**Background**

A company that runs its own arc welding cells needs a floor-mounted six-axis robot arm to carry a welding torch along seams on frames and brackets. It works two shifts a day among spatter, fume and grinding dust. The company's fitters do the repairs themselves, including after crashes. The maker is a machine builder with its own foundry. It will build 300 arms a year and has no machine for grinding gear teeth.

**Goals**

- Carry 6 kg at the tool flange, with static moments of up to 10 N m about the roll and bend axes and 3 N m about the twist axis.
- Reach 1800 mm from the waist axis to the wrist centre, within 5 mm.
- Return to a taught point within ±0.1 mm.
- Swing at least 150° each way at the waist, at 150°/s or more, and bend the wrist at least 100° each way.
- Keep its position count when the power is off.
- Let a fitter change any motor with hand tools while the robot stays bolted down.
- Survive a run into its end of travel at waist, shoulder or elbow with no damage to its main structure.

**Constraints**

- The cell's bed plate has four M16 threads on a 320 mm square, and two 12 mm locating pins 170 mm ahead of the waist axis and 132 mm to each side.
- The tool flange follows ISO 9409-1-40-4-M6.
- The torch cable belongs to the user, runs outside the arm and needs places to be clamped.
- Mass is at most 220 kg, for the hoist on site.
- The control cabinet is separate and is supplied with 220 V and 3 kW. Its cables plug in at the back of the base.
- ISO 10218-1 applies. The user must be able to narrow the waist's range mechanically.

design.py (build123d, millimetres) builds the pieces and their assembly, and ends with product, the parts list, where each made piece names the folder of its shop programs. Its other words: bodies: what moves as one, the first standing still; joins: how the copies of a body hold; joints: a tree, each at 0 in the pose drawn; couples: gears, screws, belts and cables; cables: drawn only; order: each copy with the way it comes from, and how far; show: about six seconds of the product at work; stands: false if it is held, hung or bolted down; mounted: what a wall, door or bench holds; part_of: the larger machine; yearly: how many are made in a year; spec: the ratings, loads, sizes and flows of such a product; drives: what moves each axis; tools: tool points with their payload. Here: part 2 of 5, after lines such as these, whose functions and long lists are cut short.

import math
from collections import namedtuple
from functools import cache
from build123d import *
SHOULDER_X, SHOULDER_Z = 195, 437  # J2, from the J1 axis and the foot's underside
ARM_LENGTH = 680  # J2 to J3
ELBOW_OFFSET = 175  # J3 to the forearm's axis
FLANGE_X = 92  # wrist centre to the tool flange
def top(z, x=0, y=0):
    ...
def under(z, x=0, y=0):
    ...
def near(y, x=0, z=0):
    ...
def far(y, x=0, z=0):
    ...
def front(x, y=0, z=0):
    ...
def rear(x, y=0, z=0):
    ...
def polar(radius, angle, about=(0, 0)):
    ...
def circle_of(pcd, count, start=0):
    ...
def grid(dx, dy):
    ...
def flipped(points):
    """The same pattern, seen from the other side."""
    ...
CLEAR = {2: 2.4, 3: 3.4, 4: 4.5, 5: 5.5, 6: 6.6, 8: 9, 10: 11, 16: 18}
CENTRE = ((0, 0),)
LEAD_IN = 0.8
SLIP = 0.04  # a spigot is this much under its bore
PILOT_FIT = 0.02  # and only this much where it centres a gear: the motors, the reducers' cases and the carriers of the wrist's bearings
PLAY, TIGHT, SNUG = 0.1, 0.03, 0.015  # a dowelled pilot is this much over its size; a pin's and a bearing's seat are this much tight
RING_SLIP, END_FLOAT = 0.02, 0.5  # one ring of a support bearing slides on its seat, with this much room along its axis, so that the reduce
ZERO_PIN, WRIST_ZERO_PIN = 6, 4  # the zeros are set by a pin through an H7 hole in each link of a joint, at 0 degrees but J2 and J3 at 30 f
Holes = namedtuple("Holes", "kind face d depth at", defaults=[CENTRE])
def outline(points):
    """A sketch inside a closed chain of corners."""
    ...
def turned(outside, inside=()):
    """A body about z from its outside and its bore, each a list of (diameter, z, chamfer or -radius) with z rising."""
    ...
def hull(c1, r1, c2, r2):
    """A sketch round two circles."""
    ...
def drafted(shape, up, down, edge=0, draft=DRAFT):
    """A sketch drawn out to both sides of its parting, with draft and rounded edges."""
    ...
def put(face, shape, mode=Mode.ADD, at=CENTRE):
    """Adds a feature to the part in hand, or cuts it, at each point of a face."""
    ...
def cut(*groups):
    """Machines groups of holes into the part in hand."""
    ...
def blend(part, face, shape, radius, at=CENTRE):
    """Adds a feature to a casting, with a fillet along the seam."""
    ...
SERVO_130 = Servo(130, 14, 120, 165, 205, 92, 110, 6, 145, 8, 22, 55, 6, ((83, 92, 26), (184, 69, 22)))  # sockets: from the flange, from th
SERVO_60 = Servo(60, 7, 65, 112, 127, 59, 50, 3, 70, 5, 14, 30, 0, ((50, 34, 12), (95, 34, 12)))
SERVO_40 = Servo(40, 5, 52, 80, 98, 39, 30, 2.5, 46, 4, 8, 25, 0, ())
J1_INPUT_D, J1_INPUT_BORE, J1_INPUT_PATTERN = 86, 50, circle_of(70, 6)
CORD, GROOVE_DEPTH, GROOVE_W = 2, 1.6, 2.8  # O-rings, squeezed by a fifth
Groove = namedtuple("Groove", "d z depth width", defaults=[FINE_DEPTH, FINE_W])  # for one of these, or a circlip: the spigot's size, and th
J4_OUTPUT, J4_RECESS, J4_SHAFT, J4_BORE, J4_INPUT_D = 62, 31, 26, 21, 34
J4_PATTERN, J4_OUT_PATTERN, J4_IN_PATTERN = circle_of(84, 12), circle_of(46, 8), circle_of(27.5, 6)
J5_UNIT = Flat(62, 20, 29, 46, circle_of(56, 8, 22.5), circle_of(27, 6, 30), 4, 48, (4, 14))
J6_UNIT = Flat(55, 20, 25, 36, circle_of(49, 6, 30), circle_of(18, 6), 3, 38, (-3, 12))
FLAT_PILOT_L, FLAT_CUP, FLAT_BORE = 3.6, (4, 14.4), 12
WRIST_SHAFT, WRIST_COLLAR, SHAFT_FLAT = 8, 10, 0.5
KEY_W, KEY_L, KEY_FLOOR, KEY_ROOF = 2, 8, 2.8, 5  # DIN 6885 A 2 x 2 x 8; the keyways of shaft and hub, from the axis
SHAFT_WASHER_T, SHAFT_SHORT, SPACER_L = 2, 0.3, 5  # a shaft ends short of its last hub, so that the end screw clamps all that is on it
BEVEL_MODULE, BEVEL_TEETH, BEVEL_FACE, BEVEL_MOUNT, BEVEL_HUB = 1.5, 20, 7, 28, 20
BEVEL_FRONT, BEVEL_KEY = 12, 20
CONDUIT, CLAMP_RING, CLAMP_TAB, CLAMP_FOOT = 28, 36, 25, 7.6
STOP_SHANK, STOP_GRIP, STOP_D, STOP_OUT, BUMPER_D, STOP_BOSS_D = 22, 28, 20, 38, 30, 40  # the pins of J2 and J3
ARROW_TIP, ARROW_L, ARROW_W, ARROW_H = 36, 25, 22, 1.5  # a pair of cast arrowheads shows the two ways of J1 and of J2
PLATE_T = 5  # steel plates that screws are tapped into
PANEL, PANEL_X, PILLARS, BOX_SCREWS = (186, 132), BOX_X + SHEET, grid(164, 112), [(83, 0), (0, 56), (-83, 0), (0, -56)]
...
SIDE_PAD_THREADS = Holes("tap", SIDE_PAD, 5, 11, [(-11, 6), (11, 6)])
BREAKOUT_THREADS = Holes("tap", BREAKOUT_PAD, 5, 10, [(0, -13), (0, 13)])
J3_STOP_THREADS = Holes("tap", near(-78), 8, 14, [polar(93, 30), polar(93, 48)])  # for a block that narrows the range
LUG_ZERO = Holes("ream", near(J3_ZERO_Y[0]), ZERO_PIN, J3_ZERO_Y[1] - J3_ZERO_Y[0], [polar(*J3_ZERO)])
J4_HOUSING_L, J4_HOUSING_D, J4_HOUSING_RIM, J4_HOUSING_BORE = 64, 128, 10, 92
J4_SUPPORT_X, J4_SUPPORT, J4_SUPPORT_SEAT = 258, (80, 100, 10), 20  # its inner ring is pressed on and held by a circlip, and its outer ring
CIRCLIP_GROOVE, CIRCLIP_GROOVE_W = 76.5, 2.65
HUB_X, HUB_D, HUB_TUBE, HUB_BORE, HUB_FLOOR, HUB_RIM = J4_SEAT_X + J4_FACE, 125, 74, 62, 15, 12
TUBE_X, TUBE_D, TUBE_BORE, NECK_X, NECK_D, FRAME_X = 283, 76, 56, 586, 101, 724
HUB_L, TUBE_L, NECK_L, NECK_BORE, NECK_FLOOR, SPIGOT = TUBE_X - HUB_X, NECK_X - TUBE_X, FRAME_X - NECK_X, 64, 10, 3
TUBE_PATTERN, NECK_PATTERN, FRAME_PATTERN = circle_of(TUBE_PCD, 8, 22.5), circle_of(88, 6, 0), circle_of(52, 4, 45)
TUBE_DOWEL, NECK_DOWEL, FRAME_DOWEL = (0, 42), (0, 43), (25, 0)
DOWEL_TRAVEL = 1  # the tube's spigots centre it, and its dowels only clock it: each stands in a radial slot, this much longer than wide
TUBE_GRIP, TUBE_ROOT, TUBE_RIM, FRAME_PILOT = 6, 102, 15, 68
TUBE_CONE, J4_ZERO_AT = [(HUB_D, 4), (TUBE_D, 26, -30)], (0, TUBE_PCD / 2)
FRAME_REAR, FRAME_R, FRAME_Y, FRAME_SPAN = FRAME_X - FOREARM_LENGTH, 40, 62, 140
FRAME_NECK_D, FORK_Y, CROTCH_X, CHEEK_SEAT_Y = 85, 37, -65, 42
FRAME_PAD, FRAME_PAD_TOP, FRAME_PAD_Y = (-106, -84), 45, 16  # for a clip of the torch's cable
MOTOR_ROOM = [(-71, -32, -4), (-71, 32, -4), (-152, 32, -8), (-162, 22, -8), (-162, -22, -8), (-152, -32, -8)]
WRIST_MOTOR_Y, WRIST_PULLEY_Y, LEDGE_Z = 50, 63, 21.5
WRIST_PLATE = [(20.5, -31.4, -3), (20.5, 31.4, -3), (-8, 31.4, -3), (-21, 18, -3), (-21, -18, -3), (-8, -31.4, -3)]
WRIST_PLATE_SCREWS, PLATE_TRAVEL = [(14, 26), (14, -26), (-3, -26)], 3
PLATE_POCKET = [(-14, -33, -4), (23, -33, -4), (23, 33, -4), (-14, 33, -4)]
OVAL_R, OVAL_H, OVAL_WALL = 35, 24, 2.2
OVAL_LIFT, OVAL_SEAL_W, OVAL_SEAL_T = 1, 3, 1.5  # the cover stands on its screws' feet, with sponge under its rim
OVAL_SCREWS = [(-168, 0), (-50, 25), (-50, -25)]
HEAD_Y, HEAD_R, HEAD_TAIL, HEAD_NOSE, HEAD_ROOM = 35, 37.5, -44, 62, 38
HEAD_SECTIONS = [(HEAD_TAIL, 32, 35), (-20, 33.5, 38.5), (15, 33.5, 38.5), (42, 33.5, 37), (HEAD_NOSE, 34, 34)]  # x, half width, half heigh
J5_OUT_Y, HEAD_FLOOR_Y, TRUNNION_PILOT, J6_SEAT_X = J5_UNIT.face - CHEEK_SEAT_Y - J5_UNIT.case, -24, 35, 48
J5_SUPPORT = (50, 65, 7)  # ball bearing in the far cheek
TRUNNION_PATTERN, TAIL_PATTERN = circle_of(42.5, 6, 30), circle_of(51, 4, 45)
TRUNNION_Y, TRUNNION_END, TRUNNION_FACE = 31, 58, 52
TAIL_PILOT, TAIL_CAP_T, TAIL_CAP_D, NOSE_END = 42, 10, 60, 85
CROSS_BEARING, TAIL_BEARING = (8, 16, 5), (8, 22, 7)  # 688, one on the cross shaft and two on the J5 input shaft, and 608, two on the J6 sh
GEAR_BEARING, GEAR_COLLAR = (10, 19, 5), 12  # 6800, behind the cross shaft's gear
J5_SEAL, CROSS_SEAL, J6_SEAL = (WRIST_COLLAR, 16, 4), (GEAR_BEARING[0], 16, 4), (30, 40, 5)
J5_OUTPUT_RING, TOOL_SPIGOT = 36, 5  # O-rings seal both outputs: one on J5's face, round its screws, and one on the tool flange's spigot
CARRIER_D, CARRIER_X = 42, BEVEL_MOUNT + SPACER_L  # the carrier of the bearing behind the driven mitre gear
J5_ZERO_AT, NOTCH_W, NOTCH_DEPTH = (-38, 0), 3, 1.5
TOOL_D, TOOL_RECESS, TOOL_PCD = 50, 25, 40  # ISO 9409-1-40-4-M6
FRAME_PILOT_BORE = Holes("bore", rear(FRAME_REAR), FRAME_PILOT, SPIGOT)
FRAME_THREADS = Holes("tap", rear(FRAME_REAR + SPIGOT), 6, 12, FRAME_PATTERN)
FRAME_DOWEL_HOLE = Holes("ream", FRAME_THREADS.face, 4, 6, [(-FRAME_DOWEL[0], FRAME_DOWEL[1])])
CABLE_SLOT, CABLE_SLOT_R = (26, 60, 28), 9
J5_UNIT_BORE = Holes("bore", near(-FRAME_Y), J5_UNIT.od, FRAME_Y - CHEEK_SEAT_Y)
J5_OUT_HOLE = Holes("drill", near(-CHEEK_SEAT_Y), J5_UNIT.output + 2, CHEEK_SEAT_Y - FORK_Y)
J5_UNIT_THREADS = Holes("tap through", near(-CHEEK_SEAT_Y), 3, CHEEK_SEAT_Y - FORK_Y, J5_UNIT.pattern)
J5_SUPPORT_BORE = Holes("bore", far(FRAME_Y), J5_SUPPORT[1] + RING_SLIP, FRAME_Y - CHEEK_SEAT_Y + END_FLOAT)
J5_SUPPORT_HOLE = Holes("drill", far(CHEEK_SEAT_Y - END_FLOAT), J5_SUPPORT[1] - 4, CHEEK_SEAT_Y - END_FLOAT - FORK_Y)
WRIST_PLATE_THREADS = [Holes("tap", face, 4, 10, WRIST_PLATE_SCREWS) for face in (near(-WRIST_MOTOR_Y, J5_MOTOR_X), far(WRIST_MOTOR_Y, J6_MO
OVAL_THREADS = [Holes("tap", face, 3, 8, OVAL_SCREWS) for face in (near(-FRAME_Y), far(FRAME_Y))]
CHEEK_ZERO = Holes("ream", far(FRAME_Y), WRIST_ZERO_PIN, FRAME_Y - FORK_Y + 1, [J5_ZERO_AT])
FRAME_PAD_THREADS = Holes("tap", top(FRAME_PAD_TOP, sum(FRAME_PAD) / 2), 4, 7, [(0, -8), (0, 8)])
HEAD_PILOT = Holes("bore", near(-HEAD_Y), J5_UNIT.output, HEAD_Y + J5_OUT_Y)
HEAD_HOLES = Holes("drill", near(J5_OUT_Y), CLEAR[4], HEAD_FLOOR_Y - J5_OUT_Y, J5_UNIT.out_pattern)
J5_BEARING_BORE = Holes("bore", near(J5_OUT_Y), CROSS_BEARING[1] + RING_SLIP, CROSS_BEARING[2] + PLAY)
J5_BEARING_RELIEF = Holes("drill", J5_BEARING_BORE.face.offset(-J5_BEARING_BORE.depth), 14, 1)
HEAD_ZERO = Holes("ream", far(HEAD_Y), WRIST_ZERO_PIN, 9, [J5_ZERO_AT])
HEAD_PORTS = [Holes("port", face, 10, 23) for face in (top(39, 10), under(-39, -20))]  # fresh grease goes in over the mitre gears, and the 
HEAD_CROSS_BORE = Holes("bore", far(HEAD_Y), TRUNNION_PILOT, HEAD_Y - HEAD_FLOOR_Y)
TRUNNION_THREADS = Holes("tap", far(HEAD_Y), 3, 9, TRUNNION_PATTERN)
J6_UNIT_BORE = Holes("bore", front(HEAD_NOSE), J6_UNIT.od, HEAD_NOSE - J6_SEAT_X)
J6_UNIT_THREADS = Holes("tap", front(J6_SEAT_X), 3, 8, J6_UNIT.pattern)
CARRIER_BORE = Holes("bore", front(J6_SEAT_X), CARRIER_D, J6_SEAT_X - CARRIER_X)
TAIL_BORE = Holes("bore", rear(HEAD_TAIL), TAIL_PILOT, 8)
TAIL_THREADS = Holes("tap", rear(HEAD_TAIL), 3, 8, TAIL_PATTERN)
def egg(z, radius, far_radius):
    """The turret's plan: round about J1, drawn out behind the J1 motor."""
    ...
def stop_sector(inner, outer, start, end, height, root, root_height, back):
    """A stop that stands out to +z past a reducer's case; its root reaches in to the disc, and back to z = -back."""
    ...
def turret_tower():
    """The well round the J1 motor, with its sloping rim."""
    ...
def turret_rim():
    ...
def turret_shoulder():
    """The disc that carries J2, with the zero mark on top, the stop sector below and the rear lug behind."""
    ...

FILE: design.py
def arrows(height):
    """Two arrowheads that point away from each other."""
    with BuildPart() as part:
        for side in (1, -1):
            heel = side * (ARROW_TIP - ARROW_L)
            add(drafted(outline([(side * (ARROW_TIP + 2), 0, -1.5), (heel, ARROW_W / 2 + 1, -1.5), (heel, -ARROW_W / 2 - 1, -1.5)]), height, 0, 0, 3))
    return part.part


def turret_arrows():
    """They follow the skirt's wall."""
    with BuildPart() as part:
        put(TURRET_ARROWS.offset(WELL_R - 4), arrows(18))
        add(turned([(d + 2 * ARROW_H, *rest) for d, *rest in SKIRT]).rotate(Axis.Z, 90), mode=Mode.INTERSECT)
    return part.part


def on_lug_flank(x, side, off=0):
    """The point of the lug's flank at x, or a point that far off it."""
    p, run = LUG_FLANK.offset(off).origin, LUG_FLANK.x_dir
    return x, side * (p.Y + (x - p.X) * run.Y / run.X)


def stop_boss():
    with BuildPart() as part:
        put(near(0), drafted(outline(STOP_BOSS), 22, 22, 3, 2))
        for side in (1, -1):
            edge = Vector(*on_lug_flank(J1_STOP_R, side), J1_LUG_EDGE)
            split(bisect_by=Plane(edge, z_dir=(-LUG_FLANK.z_dir.X, -side * LUG_FLANK.z_dir.Y, 1)))
    return part.part


@cache
def turret_body():
    """The turret as the pattern gives it, parted at y = 0."""
    with BuildPart() as part:
        add(turned(SKIRT).rotate(Axis.Z, 90))
        for x in SIDE_BOSSES:
            blend(part, near(0), drafted(outline([(x - 19, J1_SEAT + 1), (x + 19, J1_SEAT + 1), (x + 18, BOSS_TOP, -9), (x - 18, BOSS_TOP, -9)]), math.sqrt(BOSS_REACH**2 - x**2), 0, 4), 8)
        blend(part, near(0), drafted(outline(HAUNCH), 72, 72, 12, 5), 4)
        blend(part, Plane.XY, turret_tower(), 4)
        add(turret_rim())
        put(near(0), drafted(outline(WELL_RIB), WELL_RIB_OUT, 0, 2))
        put(near(0), drafted(outline([(SIDE_BOSSES[0], 252), (SIDE_BOSSES[1], 252), (SIDE_BOSSES[1], BOSS_WEB_TOP), (SIDE_BOSSES[0], BOSS_WEB_TOP)]), BOSS_WEB_OUT, 0, 3))
        add([stop_boss(), turret_arrows()])
        put(near(0, SHOULDER_X, SHOULDER_Z), turret_shoulder())
        put(near(0), drafted(outline(CLAMP_BOSS), 110, 0))
    return part.part


@cache
def turret_room():
    """The motor's well and the gear room under it."""
    floor, ceiling, radius, far_radius = GEAR_ROOM
    with BuildPart() as room:
        extrude(egg(WELL_FLOOR, WELL_R - WELL_WALL, WELL_FAR_R - WELL_WALL + 1), WELL_CLEAR - WELL_FLOOR)
        fillet(room.faces().sort_by(Axis.Z)[0].edges(), 3)
        extrude(egg(floor, radius, far_radius), ceiling - floor)
        fillet(room.edges().filter_by_position(Axis.Z, ceiling - 0.1, ceiling + 0.1), 4)
    return room.part


def make_turret():
    with BuildPart() as part:
        add(turret_body())
        with BuildSketch(top(TURRET_UNDER)):  # the underside is milled round the lug
            Circle(2 * RIM_R)
            add(outline([on_lug_flank(x, side) for x, side in ((J1_LUG_X[0], 1), (J1_LUG_X[0], -1), (J1_LUG_X[1] + 5, -1), (J1_LUG_X[1] + 5, 1))]), mode=Mode.SUBTRACT)
        extrude(amount=J1_LUG_END - 1 - TURRET_UNDER, mode=Mode.SUBTRACT)
        add(turret_room(), mode=Mode.SUBTRACT)
        extrude(CLAMP_PAD * outline(CLAMP_PAD_CUT), 12, mode=Mode.SUBTRACT)
        cut(DOG_THREADS, TURRET_FIXTURE_HOLES, J1_CASE_SEAT, J1_CASE_BORE, J1_CASE_THREADS, J1_MOTOR_SEAT, J1_SEAL_SEAT, J1_RING_SEAT, J1_MOTOR_BORE, J1_PINION_HOLE, J1_MOTOR_THREADS, J1_SEAL_BORE)
        cut(J1_BEARING_BORE, J1_BEARING_RELIEF, J1_GUARD_HOLE, WAIST_CLAMP_THREADS, RIM_ZERO, MARK_ZERO)
        cut(J1_GREASE_SEAT, J1_GREASE, CLAMP_PAD_THREADS, J2_CASE_SEAT, J2_CASE_BORE, J2_CASE_THREADS, SECTOR_THREADS)
        cut(J2_MOTOR_SEAT, J2_MOTOR_BORE, J2_MOTOR_THREADS, J2_SEAL_BORE, J2_SHAFT_HOLE, J2_GREASE)
    return part.part


def arm_outline(less=0):
    """The lower arm from the side: a boss at each end, a convex back and a hollow front."""
    low, high = ARM_BOSS_R
    ends = []
    for d1, d2, way in ((ARM_FRONT_R + low, ARM_FRONT_R + high, 1), (ARM_BACK_R - low, ARM_BACK_R - high, -1)):
        z = (d1**2 - d2**2 + ARM_LENGTH**2) / (2 * ARM_LENGTH)
        centre, tip = Vector(math.sqrt(d1**2 - z**2), z), Vector(0, ARM_LENGTH)
        ends.append((centre.normalized() * way * (low - less), tip + (centre - tip).normalized() * way * (high - less)))
    (front_low, front_high), (back_low, back_high) = ends
    with BuildSketch() as sketch:
        with BuildLine():
            ThreePointArc(back_low, (0, less - low), front_low)
            RadiusArc(front_low, front_high, ARM_FRONT_R + less)
            ThreePointArc(front_high, (0, ARM_LENGTH + high - less), back_high)
            RadiusArc(back_high, back_low, less - ARM_BACK_R)
        make_face()
    return sketch.sketch.face()


@cache
def lower_arm_body():
    """The lower arm as the pattern gives it, parted along the middle of its beam."""
    half = ARM_INNER - ARM_PARTING
    with BuildPart() as part:
        put(near(ARM_PARTING), drafted(arm_outline(), half, half, ARM_EDGE, ARM_SIDE_DRAFT))
        put(near(ARM_OUTER + ARM_STEP, *ARM_STEP_AT), turned([(2 * ARM_STEP_R - 8, 0), (2 * ARM_STEP_R + 8, 2 * ARM_STEP)]), Mode.SUBTRACT)
        for pilot, radius in zip(ARM_PILOTS, ARM_BOSS_R):
            blend(part, pilot.face, turned([(2 * radius - 11, ARM_INNER - 12 - pilot.face.origin.Y), (2 * radius - 15, 0)]), 4)
        with BuildSketch(near(ARM_OUTER + 1), mode=Mode.PRIVATE) as pad:
            SlotOverall(*ARM_PAD)
        blend(part, near(ARM_OUTER + 1), drafted(pad.sketch_local.face(), ARM_PAD_H + 1, 0, 0, 10), 3, ARM_PADS)
        put(ARM_ARROWS, arrows(ARROW_H + 1))
        for face in ARM_STOPS:
            blend(part, face, turned([(STOP_BOSS_D + 2, ARM_INNER - 1 - face.origin.Y), (STOP_BOSS_D, 0)]), 3)
    return part.part


@cache
def lower_arm_room(beyond=0):
    """The beam's hollow and the two recesses that open into it."""
    half = ARM_INNER - ARM_PARTING - ARM_WALL
    spread = math.tan(math.radians(RECESS_DRAFT))
    with BuildPart() as room:
        put(near(ARM_PARTING), drafted(arm_outline(ARM_WALL), half, half, 5, ARM_SIDE_DRAFT))
        split(bisect_by=top(HOLLOW_Z[0]))
        split(bisect_by=under(HOLLOW_Z[1]))
        fillet([edge for end in room.faces().filter_by(Plane.XY) for edge in end.edges()], 3)
        for end, inward in zip(HOLLOW_Z, (1, -1)):
            extrude(front(0) * outline([(y, end + inward * z, *ease) for y, z, *ease in STOP_WALL]), 120, both=True, mode=Mode.SUBTRACT)
        for c1, r1, c2, r2 in RECESSES:
            more, depth = (beyond + 1) * spread, RECESS_FLOOR - 3 - ARM_OUTER + beyond + 1
            put(near(ARM_OUTER - beyond - 1), drafted(hull(c1, r1 + more, c2, r2 + more), depth, 0, 3, RECESS_DRAFT).mirror(Plane.XY))
    return room.part


def make_lower_arm():
    with BuildPart() as part:
        add(lower_arm_body())
        add(lower_arm_room(), mode=Mode.SUBTRACT)
        with BuildSketch(near(RECESS_FLOOR)):  # seats of the clamp bars
            with Locations(*BAR_AT):
                SlotOverall(BAR[0] + 2, BAR[1] + 2)
        extrude(amount=30, mode=Mode.SUBTRACT)
        cut(*ARM_PILOTS, *ARM_DOWELS, *ARM_FLOORS, *ARM_HOLES, *ARM_DRAINS, BAR_THREADS, ARM_PAD_THREADS, ARM_FIXTURE_HOLES, *ARM_STOP_HOLES, ARM_ZEROS)
    return part.part


def j4_lug():
    """The lug under the J4 flange, which takes the dowel."""
    half = J4_LUG_W / 2
    return outline([(-half, -60), (-half, -J4_LUG_R - 9, -5), (half, -J4_LUG_R - 9, -5), (half, -60)])


@cache
def elbow_barrel():
    """The barrel round J4, with its pads and ribs."""
    with BuildPart() as part:
        put(front(0, 0, ELBOW_OFFSET), turned(BARREL).rotate(Axis.Z, -90))
        x0, x1, half = FEEDER_RIB
        blend(part, near(0), drafted(outline([(x0, 200), (x1, 200), (x1, CASE_TOP + 1, -4), (x0, CASE_TOP + 1, -4)]), half, half, 2), 4)
        blend(part, BREAKOUT_PAD.offset(-BREAKOUT_PAD.origin.Y), drafted(outline([(*p, -6) for p in grid(30, 48)]), BREAKOUT_PAD.origin.Y, 0), 3)
        put(near(0), drafted(outline(BARREL_FOOT), 24, 24, 3, 3))
        put(near(0), drafted(outline(GUSSET), 14, 14, 4, 3))
        extrude(J4_AXIS * j4_lug(), 8, dir=(-1, 0, 0))
    return part.part


@cache
def belt_case():
    with BuildPart() as part:
        extrude(front(CASE_REAR) * outline(BELT_CASE), CASE_FRONT + 0.5 - CASE_REAR, dir=(1, 0, 0))
        fillet(part.faces().sort_by(Axis.X)[-1].edges(), 5.5)
        plan = [(0, -110), (CASE_FRONT - 2.2, -110), (CASE_FRONT - 0.2, 1), (CASE_FRONT - 2.2, 110), (0, 110)]  # draft on its front
        extrude(outline(plan), CASE_TOP + 10, dir=(0, 0, 1), mode=Mode.INTERSECT)
    return part.part


@cache
def elbow_housing_body():
    """The elbow housing as the pattern gives it, parted at y = 0."""
    with BuildPart() as part:
        put(near(0), turned([(2 * ELBOW_DISC_R - 1, -8, -2), (2 * ELBOW_DISC_R, 0), (2 * ELBOW_DISC_R - 3, -J3_SEAT.origin.Y)]).rotate(Axis.Z, 70))
        blend(part, near(0), drafted(outline(J3_ZERO_LUG), -J3_ZERO_Y[0], J3_ZERO_Y[1], 2), 2)
        put(near(0), drafted(outline(ELBOW_NECK), 50, 7, 3))
        put(near(WEB_Y[1]), drafted(outline(WEB), WEB_Y[1] - WEB_Y[0], 0, 3, 3))
        put(near(0), stop_sector(*J3_SECTOR))
        put(near(0), stop_sector(*J3_LEDGE))
        add([belt_case(), elbow_barrel()])
        put(near(0, SIDE_PAD.origin.X, SIDE_PAD.origin.Z), drafted(outline([(*p, -6) for p in grid(42, 36)]), -SIDE_PAD.origin.Y, 0))
    return part.part


@cache
def elbow_housing_room(behind=0):
    """The belt room and the hollow of the barrel."""
    with BuildPart() as room:
        extrude(front(CASE_REAR - behind) * outline(BELT_ROOM), BELT_ROOM_FLOOR - CASE_REAR + behind, dir=(1, 0, 0))
        fillet(room.faces().sort_by(Axis.X)[-1].edges(), 4)
        for (x0, x1, d), corner in ((BARREL_ROOM, -6), (J4_POCKET, -2)):
            put(front(0, 0, ELBOW_OFFSET), turned([(d, x0, corner), (d, x1, corner)]))
    return room.part


def make_elbow_housing():
    with BuildPart() as part:
        add(elbow_housing_body())
        split(bisect_by=under(FEEDER_THREADS.face.origin.Z))
        add(elbow_housing_room(), mode=Mode.SUBTRACT)
        cut(J3_CASE_BORE, J3_CASE_THREADS, ELBOW_FIXTURE_HOLES, J3_MOTOR_SEAT, J3_MOTOR_BORE, J3_MOTOR_THREADS, J3_SEAL_BORE, J3_SHAFT_HOLE, J3_GREASE, J3_STOP_THREADS)
        cut(J4_PILOT, J4_UNIT_FACE, J4_UNIT_BORE, J4_UNIT_THREADS, J4_HOUSING_THREADS, J4_LUG_DOWEL)
        cut(COVER_THREADS, J4_PLATE_THREADS, FEEDER_THREADS, SIDE_PAD_THREADS, BREAKOUT_THREADS, LUG_ZERO)
    return part.part


J4_SPIGOT = [(J4_PILOT_D - PILOT_FIT, -J4_PILOT_L, 0.6), (J4_PILOT_D - PILOT_FIT, 0)]
J4_HOUSING_HOLES = [
    Holes("bore", under(-J4_PILOT_L), J4_HOUSING_BORE, J4_PILOT_L + J4_HOUSING_L - J4_SUPPORT_SEAT),
    Holes("ream", under(0), 6, J4_HOUSING_RIM, flipped(J4_LUG_DOWEL.at)),
    Holes("bore", top(J4_HOUSING_L), J4_SUPPORT[1] + RING_SLIP, J4_SUPPORT_SEAT),
    Holes("ream", top(J4_HOUSING_L), WRIST_ZERO_PIN, 8, [J4_ZERO_AT]),
    Holes("spot", top(J4_HOUSING_L - 14), 9.5, 14, J4_HOUSING_PATTERN),
    Holes("drill", top(J4_HOUSING_L - 14), CLEAR[5], J4_HOUSING_L - 14, J4_HOUSING_PATTERN),
]


@cache
def j4_housing_body():
    with BuildPart() as part:
        add(turned([(BARREL_FLANGE, 0), (BARREL_FLANGE - 0.6, J4_HOUSING_RIM, -2), (J4_HOUSING_D + 1, J4_HOUSING_RIM, -3), (J4_HOUSING_D - 1, J4_HOUSING_L)]))
        add(drafted(j4_lug(), J4_HOUSING_RIM, 0))
    return part.part


def make_j4_housing():
    with BuildPart() as part:
        add([j4_housing_body(), turned(J4_SPIGOT)])
        cut(*J4_HOUSING_HOLES)
    return part.part

TUBE_OUT = [(HUB_BORE - SLIP, -SPIGOT, 0.5), (HUB_BORE - SLIP, 0), (HUB_D, 0, 0.5), (HUB_D, TUBE_GRIP, 1), (TUBE_ROOT, TUBE_GRIP, -0.8), (TUBE_ROOT, 14.3), TUBE_CONE[1],
            (TUBE_D, TUBE_L - TUBE_RIM, -1), (NECK_D, TUBE_L - TUBE_RIM, 1), (NECK_D, TUBE_L, 0.5), (NECK_BORE + 2 - SLIP, TUBE_L), (NECK_BORE + 2 - SLIP, TUBE_L + SPIGOT, 0.5)]
TUBE_IN = [(TUBE_BORE, -SPIGOT), (TUBE_BORE, 20, -20), (TUBE_D - 13, 45, -20), (TUBE_D - 13, TUBE_L - 35, -20), (TUBE_BORE, TUBE_L - 18, -20), (TUBE_BORE, TUBE_L + SPIGOT)]
TUBE_HOLES = [
    Holes("drill", under(0), CLEAR[5], TUBE_GRIP, flipped([*TUBE_PATTERN, J4_ZERO_AT])),
    Holes("drill", top(TUBE_L), CLEAR[5], TUBE_RIM, NECK_PATTERN),
]
TUBE_SLOTS, TUBE_SLOT_W, TUBE_SLOT_DEPTH = [under(0, *TUBE_DOWEL), top(TUBE_L, *NECK_DOWEL)], 4.02, 5


def make_forearm_tube():
    with BuildPart() as part:
        add(turned(TUBE_OUT, TUBE_IN))
        cut(*TUBE_HOLES)
        with BuildSketch(*TUBE_SLOTS):
            SlotCenterToCenter(DOWEL_TRAVEL, TUBE_SLOT_W, rotation=90)
        extrude(amount=-TUBE_SLOT_DEPTH, mode=Mode.SUBTRACT)
    return part.part


@cache
def wrist_frame_body():
    """The wrist frame as the pattern gives it, parted at y = 0."""
    with BuildPart() as part:
        with BuildSketch(mode=Mode.PRIVATE) as side:
            SlotCenterToCenter(FRAME_SPAN, 2 * FRAME_R)
        put(near(0, -FRAME_SPAN / 2), drafted(side.sketch.face(), FRAME_Y, FRAME_Y, 2))
        blend(part, front(FRAME_REAR), turned([(FRAME_NECK_D, 0), (FRAME_NECK_D, 12, -30), (2 * FRAME_R - 6, 52)]), 6)
        put(near(0), drafted(outline([(FRAME_PAD[0], FRAME_R - 4), (FRAME_PAD[1], FRAME_R - 4), (FRAME_PAD[1], FRAME_PAD_TOP, -3), (FRAME_PAD[0], FRAME_PAD_TOP, -3)]), FRAME_PAD_Y, FRAME_PAD_Y, 2))
    return part.part


@cache
def wrist_frame_room(beyond=1, stock=0):
    """The motors' room, less the ledges that carry their plates."""
    with BuildPart() as room:
        extrude(near(0) * outline(MOTOR_ROOM), FRAME_Y + beyond, both=True)
        for threads, end in zip(WRIST_PLATE_THREADS, (23, 20)):
            for ledge in ([(8, LEDGE_Z, -3), (end, LEDGE_Z), (end, 34), (8, 34)], [(-9, -LEDGE_Z, -3), (end, -LEDGE_Z), (end, -34), (-9, -34)]):
                extrude(threads.face.offset(stock) * outline(ledge), 16 + stock, dir=-threads.face.z_dir, mode=Mode.SUBTRACT)
    return room.part


def wrist_fork_gap(reach=60):
    with BuildPart() as gap:
        put(near(0), drafted(outline([(CROTCH_X, -reach), (reach, -reach), (reach, reach), (CROTCH_X, reach)]), FORK_Y, FORK_Y, 4, 1.1))
    return gap.part


def make_wrist_frame():
    with BuildPart() as part:
        add(wrist_frame_body())
        add([wrist_frame_room(), wrist_fork_gap()], mode=Mode.SUBTRACT)
        for threads in WRIST_PLATE_THREADS:
            extrude(threads.face * outline(PLATE_POCKET), FRAME_Y - WRIST_MOTOR_Y, dir=threads.face.z_dir, mode=Mode.SUBTRACT)
        with BuildSketch(rear(FRAME_REAR)):
            RectangleRounded(*CABLE_SLOT[:2], CABLE_SLOT_R)
        extrude(amount=-CABLE_SLOT[2], mode=Mode.SUBTRACT)
        cut(FRAME_PILOT_BORE, FRAME_THREADS, FRAME_DOWEL_HOLE, J5_UNIT_BORE, J5_OUT_HOLE, J5_UNIT_THREADS, J5_SUPPORT_BORE, J5_SUPPORT_HOLE, *WRIST_PLATE_THREADS, *OVAL_THREADS)
        cut(CHEEK_ZERO, FRAME_PAD_THREADS)
    return part.part


@cache
def wrist_head_body():
    """The wrist head as the pattern gives it, parted at y = 0."""
    with BuildPart() as part:
        for x, width, height in HEAD_SECTIONS:
            with BuildSketch(Plane((x, 0, 0), (0, 0, 1), (1, 0, 0))):
                Ellipse(height + 0.01, width)
        loft()
        blend(part, near(0), turned([(2 * HEAD_R - 5, -HEAD_Y, -1.5), (2 * HEAD_R - 2, 0), (2 * HEAD_R - 5, HEAD_Y, -1.5)]), 8)
    return part.part


def face_groove(bore):
    """The groove of an O-ring in a flat face."""
    return washer(bore + CORD - GROOVE_W, bore + CORD + GROOVE_W, GROOVE_DEPTH)


def make_wrist_head():
    with BuildPart() as part:
        add(wrist_head_body())
        put(front(0), turned([(HEAD_ROOM, HEAD_TAIL), (HEAD_ROOM, HEAD_NOSE)]), Mode.SUBTRACT)
        cut(HEAD_PILOT, HEAD_HOLES, HEAD_CROSS_BORE, TRUNNION_THREADS, J6_UNIT_BORE, J6_UNIT_THREADS, TAIL_BORE, TAIL_THREADS)
        cut(J5_BEARING_BORE, J5_BEARING_RELIEF, CARRIER_BORE, HEAD_ZERO, *HEAD_PORTS)
        put(far(J5_OUT_Y), face_groove(J5_OUTPUT_RING), Mode.SUBTRACT)
    return part.part


# ================================================================ gears, shafts and turned pieces
def involute_wheel(teeth):
    """The section of a spur gear, with a tooth on +x."""
    pitch_r = GEAR_MODULE * teeth / 2
    base, root, tip = pitch_r * math.cos(math.radians(20)), pitch_r - 1.25 * GEAR_MODULE, pitch_r + GEAR_MODULE
    roll = lambda r: math.degrees(math.tan(a := math.acos(min(base / r, 1))) - a)
    half = lambda r: math.degrees((math.pi * GEAR_MODULE / 2 - BACKLASH) / (2 * pitch_r)) + roll(pitch_r) - roll(r)
    radii = [max(base, root) + (tip - max(base, root)) * k / 4 for k in range(5)]
    with BuildSketch() as sketch:
        with BuildLine():
            for k in range(teeth):
                mid = 360 * k / teeth
                for side in (-1, 1):
                    Spline([polar(r, mid + side * half(r)) for r in radii])
                    if base > root:
                        Line(polar(root, mid + side * half(root)), polar(base, mid + side * half(base)))
                ThreePointArc(polar(tip, mid - half(tip)), polar(tip, mid), polar(tip, mid + half(tip)))
                ThreePointArc(polar(root, mid + half(root)), polar(root, mid + 180 / teeth), polar(root, mid + 360 / teeth - half(root)))
        make_face()
    return sketch.sketch.face()


def cut_teeth(teeth, width):
    """Hobs the rim of the part in hand."""
    with BuildPart() as gaps:
        with BuildSketch():
            Circle(GEAR_MODULE * (teeth / 2 + 2))
            add(involute_wheel(teeth), mode=Mode.SUBTRACT)
        extrude(amount=width)
    add(gaps.part, mode=Mode.SUBTRACT)


WHEEL_D, PINION_D = (GEAR_MODULE * (n + 2) for n in (WHEEL_TEETH, PINION_TEETH))
WHEEL_SEAT, WHEEL_SHOULDER = WHEEL_BEARING[0] + SNUG, GEAR_ROOM[1] - WHEEL_Z
WHEEL_L = WHEEL_SHOULDER + WHEEL_BEARING[2]
WHEEL_OUT = [(WHEEL_D, 0, 0.5), (WHEEL_D, WHEEL_W, 0.5), (WHEEL_COLLAR, WHEEL_W, -0.5), (WHEEL_COLLAR, WHEEL_SHOULDER, 0.3), (WHEEL_SEAT, WHEEL_SHOULDER), (WHEEL_SEAT, WHEEL_L, 0.6)]
WHEEL_IN = [(J1_INPUT_D + PILOT_FIT, 0, 0.5), (J1_INPUT_D + PILOT_FIT, WHEEL_PILOT), (J1_INPUT_BORE, WHEEL_PILOT), (J1_INPUT_BORE, WHEEL_L, 0.5)]
WHEEL_HOLES = Holes("drill", top(WHEEL_W), CLEAR[5], WHEEL_W - WHEEL_PILOT, J1_INPUT_PATTERN)
PINION_OUT = [(PINION_D, 0, 0.5), (PINION_D, PINION_W, 0.5), (PINION_HUB, PINION_W, -1), (PINION_HUB, PINION_L, 1)]
PINION_IN = [(SERVO_130.shaft + 0.02, 0, 0.5), (SERVO_130.shaft + 0.02, PINION_L, 0.8)]
KEYWAY_DEPTH = 2.8  # DIN 6885, 6 x 6 key
END_WASHER = ([(30, 0, 0.3), (30, 3, 0.3)], [(CLEAR[6], 0), (CLEAR[6], 3)])


def make_centre_gear():
    with BuildPart() as part:
        add(turned(WHEEL_OUT, WHEEL_IN))
        cut_teeth(WHEEL_TEETH, WHEEL_W)
        cut(WHEEL_HOLES)
    return part.part


def make_pinion():
    with BuildPart() as part:
        add(turned(PINION_OUT, PINION_IN))
        cut_teeth(PINION_TEETH, PINION_W)
        Box(SERVO_130.shaft / 2 + KEYWAY_DEPTH, SERVO_130.key, PINION_L, align=(Align.MIN, Align.CENTER, Align.MIN), mode=Mode.SUBTRACT)
    return part.part


def make_end_washer():
    return turned(*END_WASHER)


STOP_PIN = [(STOP_D, -STOP_OUT, 1), (STOP_D, 0, -0.8), (STOP_SHANK + TIGHT, 0), (STOP_SHANK + TIGHT, STOP_GRIP, 1)]


def make_stop_pin():
    return turned(STOP_PIN)


GUARD_L = GUARD_TOP - DECK_SEAT
GUARD_OUT = [(50, -5, 0.5), (50, 0), (GUARD_SEAT_D + 0.05, 0), (GUARD_SEAT_D + 0.05, 16), (GUARD_D, 18), (GUARD_D, GUARD_L, 0.8)]
GUARD_IN = [(GUARD_BORE, -5, 1.5), (GUARD_BORE, GUARD_L, 1.2)]


def make_j1_guard_tube():
    return turned(GUARD_OUT, GUARD_IN)


HUB_STEP, HUB_SEAT, HUB_SHOULDER, HUB_RECESS = J4_SUPPORT_X + J4_SUPPORT[2] - HUB_X, J4_SUPPORT[0] + SNUG, 85, 3
HUB_GROOVE = Groove(J4_SUPPORT[0], J4_SUPPORT_X - HUB_X - CIRCLIP_GROOVE_W / 2, (J4_SUPPORT[0] - CIRCLIP_GROOVE) / 2, CIRCLIP_GROOVE_W)
HUB_LAND = HUB_STEP - J4_SUPPORT[2] - 9
HUB_OUT = [(J4_RECESS - PILOT_FIT, -0.8, 0.3), (J4_RECESS - PILOT_FIT, 0), (61, 0, 0.5), (61, 2), (HUB_TUBE, 2, 2), (HUB_TUBE, HUB_LAND, -1), (HUB_SEAT, HUB_LAND, 0.8), (HUB_SEAT, HUB_STEP),
           (HUB_SHOULDER, HUB_STEP, 0.3), (HUB_SHOULDER, HUB_L - HUB_RIM, -0.4), (HUB_D, HUB_L - HUB_RIM, 1), (HUB_D, HUB_L, 0.5)]
HUB_IN = [(J4_SHAFT + 2, -0.8), (J4_SHAFT + 2, HUB_RECESS), (GUIDE_OD, HUB_RECESS, 0.5), (GUIDE_OD, HUB_RECESS + GUIDE_L), (J4_BORE, HUB_RECESS + GUIDE_L), (J4_BORE, HUB_FLOOR),
          (HUB_BORE, HUB_FLOOR, -1), (HUB_BORE, HUB_L, LEAD_IN)]
HUB_HOLES = [
    Holes("drill", under(0), CLEAR[4], HUB_FLOOR, J4_OUT_PATTERN),
    Holes("tap through", top(HUB_L), 5, HUB_RIM, TUBE_PATTERN),
    Holes("ream", top(HUB_L), WRIST_ZERO_PIN, HUB_RIM, [J4_ZERO_AT]),
    Holes("ream", top(HUB_L), 4, 6, [TUBE_DOWEL]),
]


def make_j4_hub():
    with BuildPart() as part:
        add(turned(HUB_OUT, HUB_IN))
        cut_grooves(HUB_GROOVE)
        cut(*HUB_HOLES)
    return part.part


def cut_flat(d, start, end):
    """Mills the flat for a pulley's D bore on the shaft in hand."""
    put(top(start, d / 2 - SHAFT_FLAT), Box(2, d, end - start, align=(Align.MIN, Align.CENTER, Align.MIN), mode=Mode.PRIVATE), Mode.SUBTRACT)


LINER_L, LINER_SEAT_D = LINER_END - CASE_REAR + COVER_T, LINER_D - 0.5 + TIGHT
LINER = ([(LINER_SEAT_D, 0, 0.2), (LINER_SEAT_D, COVER_T), (LINER_D, COVER_T), (LINER_D, LINER_L - LINER_JOURNAL - 1), (GUIDE_BORE - PLAY, LINER_L - LINER_JOURNAL), (GUIDE_BORE - PLAY, LINER_L, 0.4)], [(LINER_D - 2 * LINER_WALL, z, -0.4) for z in (0, LINER_L)])


def make_j4_liner():
    return turned(*LINER)


NECK_OUT = [(NECK_D, 0, 0.5), (NECK_D, 15, -6), (78, 30, -24), (78, NECK_L - 28, -80), (FRAME_NECK_D, NECK_L - 10, -20), (FRAME_NECK_D, NECK_L, 0.5), (FRAME_PILOT - SLIP, NECK_L), (FRAME_PILOT - SLIP, NECK_L + SPIGOT - 0.2, 0.5)]
NECK_IN = [(NECK_BORE + 2, 0, LEAD_IN), (NECK_BORE + 2, 5), (NECK_BORE, 6), (NECK_BORE, NECK_L - NECK_FLOOR + SPIGOT, -0.8), (38, NECK_L - NECK_FLOOR + SPIGOT, 1), (38, NECK_L + SPIGOT - 0.2, 1)]
NECK_HOLES = [
    Holes("tap", under(0), 5, 12, NECK_PATTERN),
    Holes("ream", under(0), 4, 6, flipped([NECK_DOWEL])),
    Holes("drill", top(NECK_L + SPIGOT), CLEAR[6], NECK_FLOOR, FRAME_PATTERN),
    Holes("ream", top(NECK_L + SPIGOT), 4, 6, [FRAME_DOWEL]),
    Holes("tap through", top(NECK_L + SPIGOT), 4, NECK_FLOOR, LEAD_CLAMP_SCREWS),
]


def make_neck():
    with BuildPart() as part:
        add(turned(NECK_OUT, NECK_IN))
        cut(*NECK_HOLES)
    return part.part


def cut_grooves(*grooves):
    """Turns the grooves of O-rings and circlips into the part in hand."""
    for d, z, depth, width in grooves:
        put(top(z - width / 2), washer(d - 2 * depth, d + 1, width), Mode.SUBTRACT)


SUPPORT_END = CHEEK_SEAT_Y + J5_SUPPORT[2]
TRUNNION_OUT = [(TRUNNION_PILOT - SLIP, TRUNNION_Y, 0.5), (TRUNNION_PILOT - SLIP, HEAD_Y), (J5_SUPPORT[0] + SNUG, HEAD_Y, 0.5), (J5_SUPPORT[0] + SNUG, SUPPORT_END), (54, SUPPORT_END), (54, TRUNNION_FACE, 0.5), (26, TRUNNION_FACE, -1), (26, TRUNNION_END, 0.5)]
# both bearings of the cross shaft are pressed on it by their inner rings; their outer rings slide into the trunnion, each toward a shoulder, with 0.1 of end play in all
GEAR_BEARING_END, CROSS_SEAL_Y, CROSS_BEARING_Y = TRUNNION_Y + GEAR_BEARING[2], 41, TRUNNION_END - CROSS_BEARING[2]
TRUNNION_IN = [(GEAR_BEARING[1] + RING_SLIP, TRUNNION_Y, 0.4), (GEAR_BEARING[1] + RING_SLIP, GEAR_BEARING_END), (CROSS_SEAL[1], GEAR_BEARING_END, 0.3), (CROSS_SEAL[1], CROSS_SEAL_Y), (13, CROSS_SEAL_Y),
               (13, CROSS_BEARING_Y - 1), (14, CROSS_BEARING_Y - 1), (14, CROSS_BEARING_Y - PLAY), (CROSS_BEARING[1] + RING_SLIP, CROSS_BEARING_Y - PLAY), (CROSS_BEARING[1] + RING_SLIP, TRUNNION_END, 0.4)]
TRUNNION_HOLES = Holes("drill", top(TRUNNION_FACE), CLEAR[3], TRUNNION_FACE - HEAD_Y, TRUNNION_PATTERN)
TRUNNION_GROOVE = Groove(TRUNNION_PILOT, TRUNNION_Y + 2)


def make_trunnion():
    with BuildPart() as part:
        add(turned(TRUNNION_OUT, TRUNNION_IN))
        cut_grooves(TRUNNION_GROOVE)
        cut(TRUNNION_HOLES)
    return part.part


# the J5 input shaft, from the J5 unit's input face: it runs in a bearing on each side of the wave generator, one in the input cap and one in the head
J5_BEARING_Z, J5_PULLEY_END, INPUT_CAP_T = J5_UNIT.wave[0] - SPACER_L - CROSS_BEARING[2], -16, 5
TAIL_BEARING_X, J6_HUB_END = HEAD_TAIL - 3, J6_SEAT_X + J6_UNIT.wave[1]
Shaft = namedtuple("Shaft", "profile keys thread")  # keys: the middles of its keyways; thread: for its end screw


def wrist_shaft(start, collar, end, keys, screw_at):
    profile = [(WRIST_SHAFT, start, 0.4), (WRIST_SHAFT, collar[0]), (WRIST_COLLAR, collar[0]), (WRIST_COLLAR, collar[1]), (WRIST_SHAFT, collar[1]), (WRIST_SHAFT, end, 0.4)]
    return Shaft(profile, keys, Holes("tap", top(end) if screw_at > 0 else under(start), 3, 9))


J5_SHAFT = wrist_shaft(J5_PULLEY_END + SHAFT_SHORT, (J5_UNIT.wave[1], J5_UNIT.face), J5_UNIT.face + CROSS_BEARING[2], (sum(J5_UNIT.wave) / 2, J5_PULLEY_END + 5.3), -1)
CROSS_SHAFT = Shaft([(WRIST_SHAFT, BEVEL_FRONT + SHAFT_SHORT, 0.4), (WRIST_SHAFT, BEVEL_MOUNT), (GEAR_COLLAR, BEVEL_MOUNT), (GEAR_COLLAR, TRUNNION_Y), (GEAR_BEARING[0], TRUNNION_Y), (GEAR_BEARING[0], GEAR_BEARING_END),
                     (GEAR_BEARING[0] - RING_SLIP, GEAR_BEARING_END), (GEAR_BEARING[0] - RING_SLIP, CROSS_BEARING_Y, 0.4), (WRIST_SHAFT, CROSS_BEARING_Y), (WRIST_SHAFT, TRUNNION_END),
                     (WRIST_SHAFT - RING_SLIP, TRUNNION_END), (WRIST_SHAFT - RING_SLIP, 77, 0.4)], (BEVEL_KEY,), Holes("tap", under(BEVEL_FRONT + SHAFT_SHORT), 3, 9))  # each ring passes freely up to its seat
J6_SHAFT = wrist_shaft(TAIL_BEARING_X, (TAIL_BEARING_X + TAIL_BEARING[2], BEVEL_FRONT), J6_HUB_END - SHAFT_SHORT, (BEVEL_KEY, J6_HUB_END - 6), 1)
CROSS_SHAFT_FLAT = (WRIST_PULLEY_Y - 0.5, CROSS_SHAFT.profile[-1][1])
SPACER = ([(WRIST_COLLAR, 0, 0.4), (WRIST_COLLAR, SPACER_L, 0.4)], [(8.05, 0), (8.05, SPACER_L)])
SHAFT_WASHER = ([(11, 0), (11, SHAFT_WASHER_T, 0.3)], [(CLEAR[3], 0), (CLEAR[3], SHAFT_WASHER_T)])


def keyway(z):
    """The floor of a keyway in a wrist shaft, with x along the shaft."""
    return Plane((KEY_FLOOR, 0, z), (0, 0, 1), (1, 0, 0))


def keyed_shaft(shaft, flat=None):
    with BuildPart() as part:
        add(turned(shaft.profile))
        for z in shaft.keys:
            put(keyway(z), parallel_key(), Mode.SUBTRACT)
        cut(shaft.thread)
        if flat:
            cut_flat(WRIST_SHAFT, *flat)
    return part.part


def make_j5_input_shaft():
    return keyed_shaft(J5_SHAFT)


def make_cross_shaft():
    return keyed_shaft(CROSS_SHAFT, CROSS_SHAFT_FLAT)


def make_j6_shaft():
    return keyed_shaft(J6_SHAFT)


def make_pulley_spacer():
    return turned(*SPACER)


def make_shaft_washer():
    return turned(*SHAFT_WASHER)


INPUT_CAP_OUT = [(22, J5_BEARING_Z - 1.5, 0.5), (22, -INPUT_CAP_T, -0.5), (J5_UNIT.od, -INPUT_CAP_T, 0.3), (J5_UNIT.od, 0, 0.3), (J5_UNIT.pilot - PILOT_FIT, 0), (J5_UNIT.pilot - PILOT_FIT, FLAT_PILOT_L - 0.2, 0.4)]
INPUT_CAP_IN = [(14, J5_BEARING_Z - 1.5), (14, J5_BEARING_Z), (CROSS_BEARING[1] - SNUG, J5_BEARING_Z), (CROSS_BEARING[1] - SNUG, FLAT_PILOT_L - 0.2, 0.4)]
INPUT_CAP_HOLES = Holes("drill", under(-INPUT_CAP_T), CLEAR[3], INPUT_CAP_T, J5_UNIT.pattern)
INPUT_CAP_GROOVE = Groove(J5_UNIT.pilot, 1.6)


def make_j5_input_cap():
    with BuildPart() as part:
        add(turned(INPUT_CAP_OUT, INPUT_CAP_IN))
        cut_grooves(INPUT_CAP_GROOVE)
        cut(INPUT_CAP_HOLES)
    return part.part


CARRIER_END, CARRIER_SHOULDER = J6_SEAT_X + FLAT_PILOT_L - 0.2, CARRIER_X + TAIL_BEARING[2]
CARRIER_OUT = [(CARRIER_D - PILOT_FIT, CARRIER_X, 0.6), (CARRIER_D - PILOT_FIT, J6_SEAT_X, 0.3), (J6_UNIT.pilot - SLIP, J6_SEAT_X), (J6_UNIT.pilot - SLIP, CARRIER_END, 0.4)]
CARRIER_IN = [(TAIL_BEARING[1] - SNUG, CARRIER_X, 0.5), (TAIL_BEARING[1] - SNUG, CARRIER_SHOULDER), (19, CARRIER_SHOULDER), (19, CARRIER_END)]
CARRIER_GROOVES = Groove(CARRIER_D, J6_SEAT_X - 4), Groove(J6_UNIT.pilot, J6_SEAT_X + 1.6)


def make_j6_bearing_carrier():
    with BuildPart() as part:
        add(turned(CARRIER_OUT, CARRIER_IN))
        cut_grooves(*CARRIER_GROOVES)
    return part.part


TAIL_SEAT, TAIL_SHOULDER = TAIL_BEARING[1] + RING_SLIP, HEAD_TAIL - TAIL_BEARING_X + PLAY
TAIL_CAP_OUT = [(TAIL_PILOT - SLIP, -5, 0.5), (TAIL_PILOT - SLIP, 0), (TAIL_CAP_D, 0, 0.3), (TAIL_CAP_D, TAIL_CAP_T, 2)]
TAIL_CAP_IN = [(TAIL_SEAT, -5, 0.5), (TAIL_SEAT, TAIL_SHOULDER), (18, TAIL_SHOULDER), (18, 5), (0, 5), (0, TAIL_CAP_T)]
TAIL_CAP_HOLES = [Holes("spot", top(6), 6, TAIL_CAP_T - 6, TAIL_PATTERN), Holes("drill", top(6), CLEAR[3], 6, TAIL_PATTERN)]
TAIL_GROOVE = Groove(TAIL_PILOT, -2.5)


def make_tail_cap():
    with BuildPart() as part:
        add(turned(TAIL_CAP_OUT, TAIL_CAP_IN))
        cut_grooves(TAIL_GROOVE)
        cut(*TAIL_CAP_HOLES)
    return part.part


J6_CASE_END, J6_FACE_X, TOOL_HEAD_X, NOSE_SEAT = J6_SEAT_X + J6_UNIT.case, J6_SEAT_X + J6_UNIT.face, FLANGE_X - 9, 76
NOSE_FLOOR = TOOL_HEAD_X - 1
J6_SEAL_X = NOSE_FLOOR - 0.5
NOSE_OUT = [(68, HEAD_NOSE + 0.3, 0.3), (68, 72, -20), (61, NOSE_END, 1)]
NOSE_IN = [(J6_UNIT.od + SLIP, HEAD_NOSE + 0.3, 0.5), (J6_UNIT.od + SLIP, J6_CASE_END), (37.5, J6_CASE_END), (37.5, J6_SEAL_X - J6_SEAL[2]), (J6_SEAL[1], J6_SEAL_X - J6_SEAL[2]), (J6_SEAL[1], NOSE_FLOOR, 0.4),
           (TOOL_D + 1, NOSE_FLOOR), (TOOL_D + 1, NOSE_END, 0.3)]
NOSE_HOLES = [Holes("spot", top(NOSE_SEAT), 6, NOSE_END - NOSE_SEAT, J6_UNIT.pattern), Holes("drill", top(NOSE_SEAT), CLEAR[3], NOSE_SEAT - J6_CASE_END, J6_UNIT.pattern)]
# the two notches of J6's zero: their floor, and the ends of their middle line
NOSE_NOTCH, TOOL_NOTCH = (NOSE_END - NOTCH_DEPTH, TOOL_D / 2 - 2, TOOL_D / 2 + 9), (TOOL_HEAD_X - 0.5, TOOL_D / 2 - 0.5, TOOL_D / 2 + 3)


def cut_notch(floor, start, end):
    with BuildSketch(top(floor, (start + end) / 2)) as sketch:
        SlotCenterToCenter(end - start, NOTCH_W)
    extrude(sketch.sketch, FLANGE_X - floor, mode=Mode.SUBTRACT)


def make_nose_ring():
    with BuildPart() as part:
        add(turned(NOSE_OUT, NOSE_IN))
        cut(*NOSE_HOLES)
        cut_notch(*NOSE_NOTCH)
    return part.part


TOOL_FLOOR, TOOL_SEAT = FLANGE_X - 6, 80
TOOL_OUT = [(FLAT_BORE - SLIP, J6_FACE_X - TOOL_SPIGOT, 0.4), (FLAT_BORE - SLIP, J6_FACE_X), (J6_SEAL[0], J6_FACE_X, 1), (J6_SEAL[0], TOOL_HEAD_X), (TOOL_D, TOOL_HEAD_X, 0.4), (TOOL_D, FLANGE_X, 0.5)]
TOOL_GROOVE = Groove(FLAT_BORE, J6_FACE_X - TOOL_SPIGOT / 2)
TOOL_IN = [(0, J6_FACE_X - TOOL_SPIGOT), (0, TOOL_FLOOR), (TOOL_RECESS, TOOL_FLOOR), (TOOL_RECESS, FLANGE_X, 0.5)]
TOOL_HOLES = [
    Holes("spot", top(TOOL_SEAT), 6, TOOL_FLOOR - TOOL_SEAT, J6_UNIT.out_pattern),
    Holes("drill", top(TOOL_SEAT), CLEAR[3], TOOL_SEAT - J6_FACE_X, J6_UNIT.out_pattern),
    Holes("tap through", top(FLANGE_X), 6, FLANGE_X - TOOL_HEAD_X, circle_of(TOOL_PCD, 4, 45)),  # ISO 9409-1-40-4-M6
    Holes("ream", top(FLANGE_X), 6, FLANGE_X - TOOL_HEAD_X, [(0, TOOL_PCD / 2)]),
]


def make_tool_flange():
    with BuildPart() as part:
        add(turned(TOOL_OUT, TOOL_IN))
        cut_grooves(TOOL_GROOVE)
        cut(*TOOL_HOLES)
        cut_notch(*TOOL_NOTCH)
    return part.part


OVAL_SEAT, OVAL_BOSS, OVAL_DRAFT, OVAL_EDGE = 2, 10, 3, 5
OVAL_PARTING = 2  # the parting line and the gate lie this far above the rim, clear of the seal


def oval(less=0):
    with BuildSketch() as sketch:
        with Locations((-FRAME_SPAN / 2, 0)):
            SlotCenterToCenter(FRAME_SPAN, 2 * (OVAL_R - less))
    return sketch.sketch.face()


def oval_outside():
    with BuildPart() as part:
        put(top(OVAL_PARTING), drafted(oval(), OVAL_H - OVAL_PARTING, 0, OVAL_EDGE, OVAL_DRAFT))
        put(under(OVAL_PARTING), drafted(oval(), OVAL_PARTING, 0, 0, OVAL_DRAFT))
    return part.part


def oval_pins():
    """The wells and holes of the cover's screws."""
    with BuildPart() as part:
        put(top(0), turned([(CLEAR[3], -OVAL_LIFT), (CLEAR[3], OVAL_SEAT), (7.2, OVAL_SEAT), (7.6, OVAL_H)]), at=OVAL_SCREWS)
    return part.part


def oval_feet():
    with BuildPart() as part:
        put(top(0), turned([(7.6, -OVAL_LIFT), (7.8, 0)]), at=OVAL_SCREWS)
    return part.part


def oval_inside():
    with BuildPart() as part:
        add(drafted(oval(OVAL_WALL - OVAL_PARTING * math.tan(math.radians(OVAL_DRAFT))), OVAL_H - OVAL_WALL, 0, OVAL_EDGE - OVAL_WALL, OVAL_DRAFT))
        roof_z = OVAL_H - OVAL_WALL
        put(top(0), turned([(OVAL_BOSS, 0), (OVAL_BOSS + 1, roof_z - 0.9, -0.6), (OVAL_BOSS + 2.6, roof_z + 0.1)]), Mode.SUBTRACT, OVAL_SCREWS)
    return part.part


def make_wrist_cover():
    with BuildPart() as part:
        add([oval_outside(), oval_feet()])
        add([oval_inside(), oval_pins()], mode=Mode.SUBTRACT)
    return part.part


# ================================================================ plates and bent sheet
def plate(thickness, corners, holes=(), slots=(), windows=()):
    """A laser-cut plate: holes are (diameter, points), slots (width, travel, angle, points), windows chains of corners."""
    with BuildPart() as part:
        with BuildSketch():
            add(outline(corners))
            for d, points in holes:
                with Locations(*points):
                    Circle(d / 2, mode=Mode.SUBTRACT)
            for width, travel, angle, points in slots:
                with Locations(*points):
                    SlotCenterToCenter(travel, width, rotation=angle, mode=Mode.SUBTRACT)
            for window in windows:
                add(outline(window), mode=Mode.SUBTRACT)
        extrude(amount=thickness)
    return part.part


def rounded(width, height, radius, at=(0, 0)):
    return [(at[0] + u, at[1] + v, -radius) for u, v in grid(width, height)]


def cover_joint(distance):
    """The corners where a line square to the J4 belt, this far from the motor, meets the two slanted edges of the belt case's face."""
    along_belt, motor_at = Vector(polar(1, J4_BELT_ANGLE)), Vector(J4_MOTOR_Y, J4_MOTOR_Z)
    edges = [(Vector(a[:2]), Vector(b[:2]) - Vector(a[:2])) for a, b in (COVER[0:2], COVER[3:5])]
    return [(*tuple(a + run * (distance - (a - motor_at).dot(along_belt)) / run.dot(along_belt))[:2], -1) for a, run in edges]


J4_PLATE_AT = [(y - J4_MOTOR_Y, z - J4_MOTOR_Z) for y, z in J4_PLATE_SCREWS]
ELBOW_COVER = dict(thickness=COVER_T, corners=[COVER[0], *cover_joint(COVER_EDGE), *COVER[4:]], holes=[(CLEAR[4], COVER_SCREWS)])
J4_DECK = dict(thickness=COVER_T, corners=[*COVER[1:4], *cover_joint(DECK_EDGE)[::-1]],
               holes=[(CLEAR[4], DECK_SCREWS), (CLEAR[5], J4_PLATE_SCREWS), (40, [(J4_MOTOR_Y, J4_MOTOR_Z)]), (8.5, [(J4_MOTOR_Y + y, J4_MOTOR_Z + z) for y, z in circle_of(SERVO_60.pcd, 4, 45)])])
LINER_SEAT = Holes("ream", top(COVER_T), LINER_SEAT_D - TIGHT, COVER_T, [(0, ELBOW_OFFSET)])
COVER_CLAMP_THREADS = Holes("tap through", top(COVER_T, 0, ELBOW_OFFSET), 4, COVER_T, LEAD_CLAMP_SCREWS)
J4_PLATE = dict(thickness=PLATE_T, corners=[(-31, -47, -6), (35, -47, -6), (35, 48, -6), (8, 48, -6), (-4, 31, -6), (-31, 31, -4)],
                holes=[(SERVO_60.pilot + 0.2, CENTRE)], slots=[(CLEAR[5], PLATE_TRAVEL, J4_BELT_ANGLE, J4_PLATE_AT)])
J4_PLATE_TAPS = Holes("tap through", top(PLATE_T), 5, PLATE_T, circle_of(SERVO_60.pcd, 4, 45))
WRIST_MOTOR_PLATE = dict(thickness=PLATE_T, corners=WRIST_PLATE, holes=[(SERVO_40.pilot + 0.2, CENTRE)], slots=[(CLEAR[4], PLATE_TRAVEL, 0, WRIST_PLATE_SCREWS)])
WRIST_PLATE_TAPS = Holes("tap through", top(PLATE_T), 4, PLATE_T, circle_of(SERVO_40.pcd, 2, 45))

CLAMP_BAR = dict(thickness=BAR_T, corners=rounded(*BAR, BAR[1] / 2 - 0.5), holes=[(CLEAR[6], [(-CLAMP_TAB, 0), (CLAMP_TAB, 0)])])
SOCKET_HOLES = [(socket.at[0] + u, socket.at[1] + v) for socket in SOCKETS for u, v in grid(*socket.screws)]
GLAND_HOLES = [(socket.at[0] + u, socket.at[1] + v) for socket in SOCKETS for u, v in GLAND_SCREWS]
CONNECTOR_PLATE = dict(thickness=PLATE_T, corners=rounded(*PANEL, 5), holes=[(CLEAR[6], PILLARS)], windows=[rounded(*socket.cut, 3, socket.at) for socket in SOCKETS])
CONNECTOR_PLATE_TAPS = [Holes("tap through", top(PLATE_T), d, PLATE_T, at) for d, at in ((3, BOARD_SCREWS), (4, SOCKET_HOLES + BOX_SCREWS))]
GLAND_PLATE = dict(thickness=PLATE_T, corners=rounded(*PANEL, 5), holes=[(CLEAR[6], PILLARS), (CLEAR[5], [LUG_AT])], windows=[rounded(*SIGNAL_SOCKET.cut, 3, socket.at) for socket in SOCKETS])
GLAND_PLATE_TAPS = Holes("tap through", top(PLATE_T), 4, PLATE_T, GLAND_HOLES)


def finished(blank, *holes):
    with BuildPart() as part:
        add(plate(**blank))
        cut(*holes)
    return part.part


def make_elbow_cover():
    return finished(ELBOW_COVER, LINER_SEAT, COVER_CLAMP_THREADS)


def make_j4_motor_deck():
    return finished(J4_DECK)


def make_j4_motor_plate():
    return finished(J4_PLATE, J4_PLATE_TAPS)


def make_wrist_motor_plate():
    return finished(WRIST_MOTOR_PLATE, WRIST_PLATE_TAPS)


J1_STOP_HOLES = Holes("drill", near(0, 0, J1_STOP_T / 2), CLEAR[10], J1_STOP_FOOT, [(y, x) for x, y in J1_STOP_SCREWS])


def j1_stop_blank(sole=0):
    half = [(J1_STOP_L / 2, -sole), (J1_STOP_L / 2, J1_STOP_FOOT, -2), (TONGUE_W / 2, J1_STOP_FOOT, -4), (TONGUE_W / 2, TONGUE_H, -1)]
    return dict(thickness=J1_STOP_T, corners=[*half, *((-u, *rest) for u, *rest in half[::-1])])


def make_j1_stop():
    return finished(j1_stop_blank(), J1_STOP_HOLES)


def make_clamp_bar():
    return finished(CLAMP_BAR)


def make_connector_plate():
    return finished(CONNECTOR_PLATE, *CONNECTOR_PLATE_TAPS)


def make_gland_plate():
    return finished(GLAND_PLATE, GLAND_PLATE_TAPS)
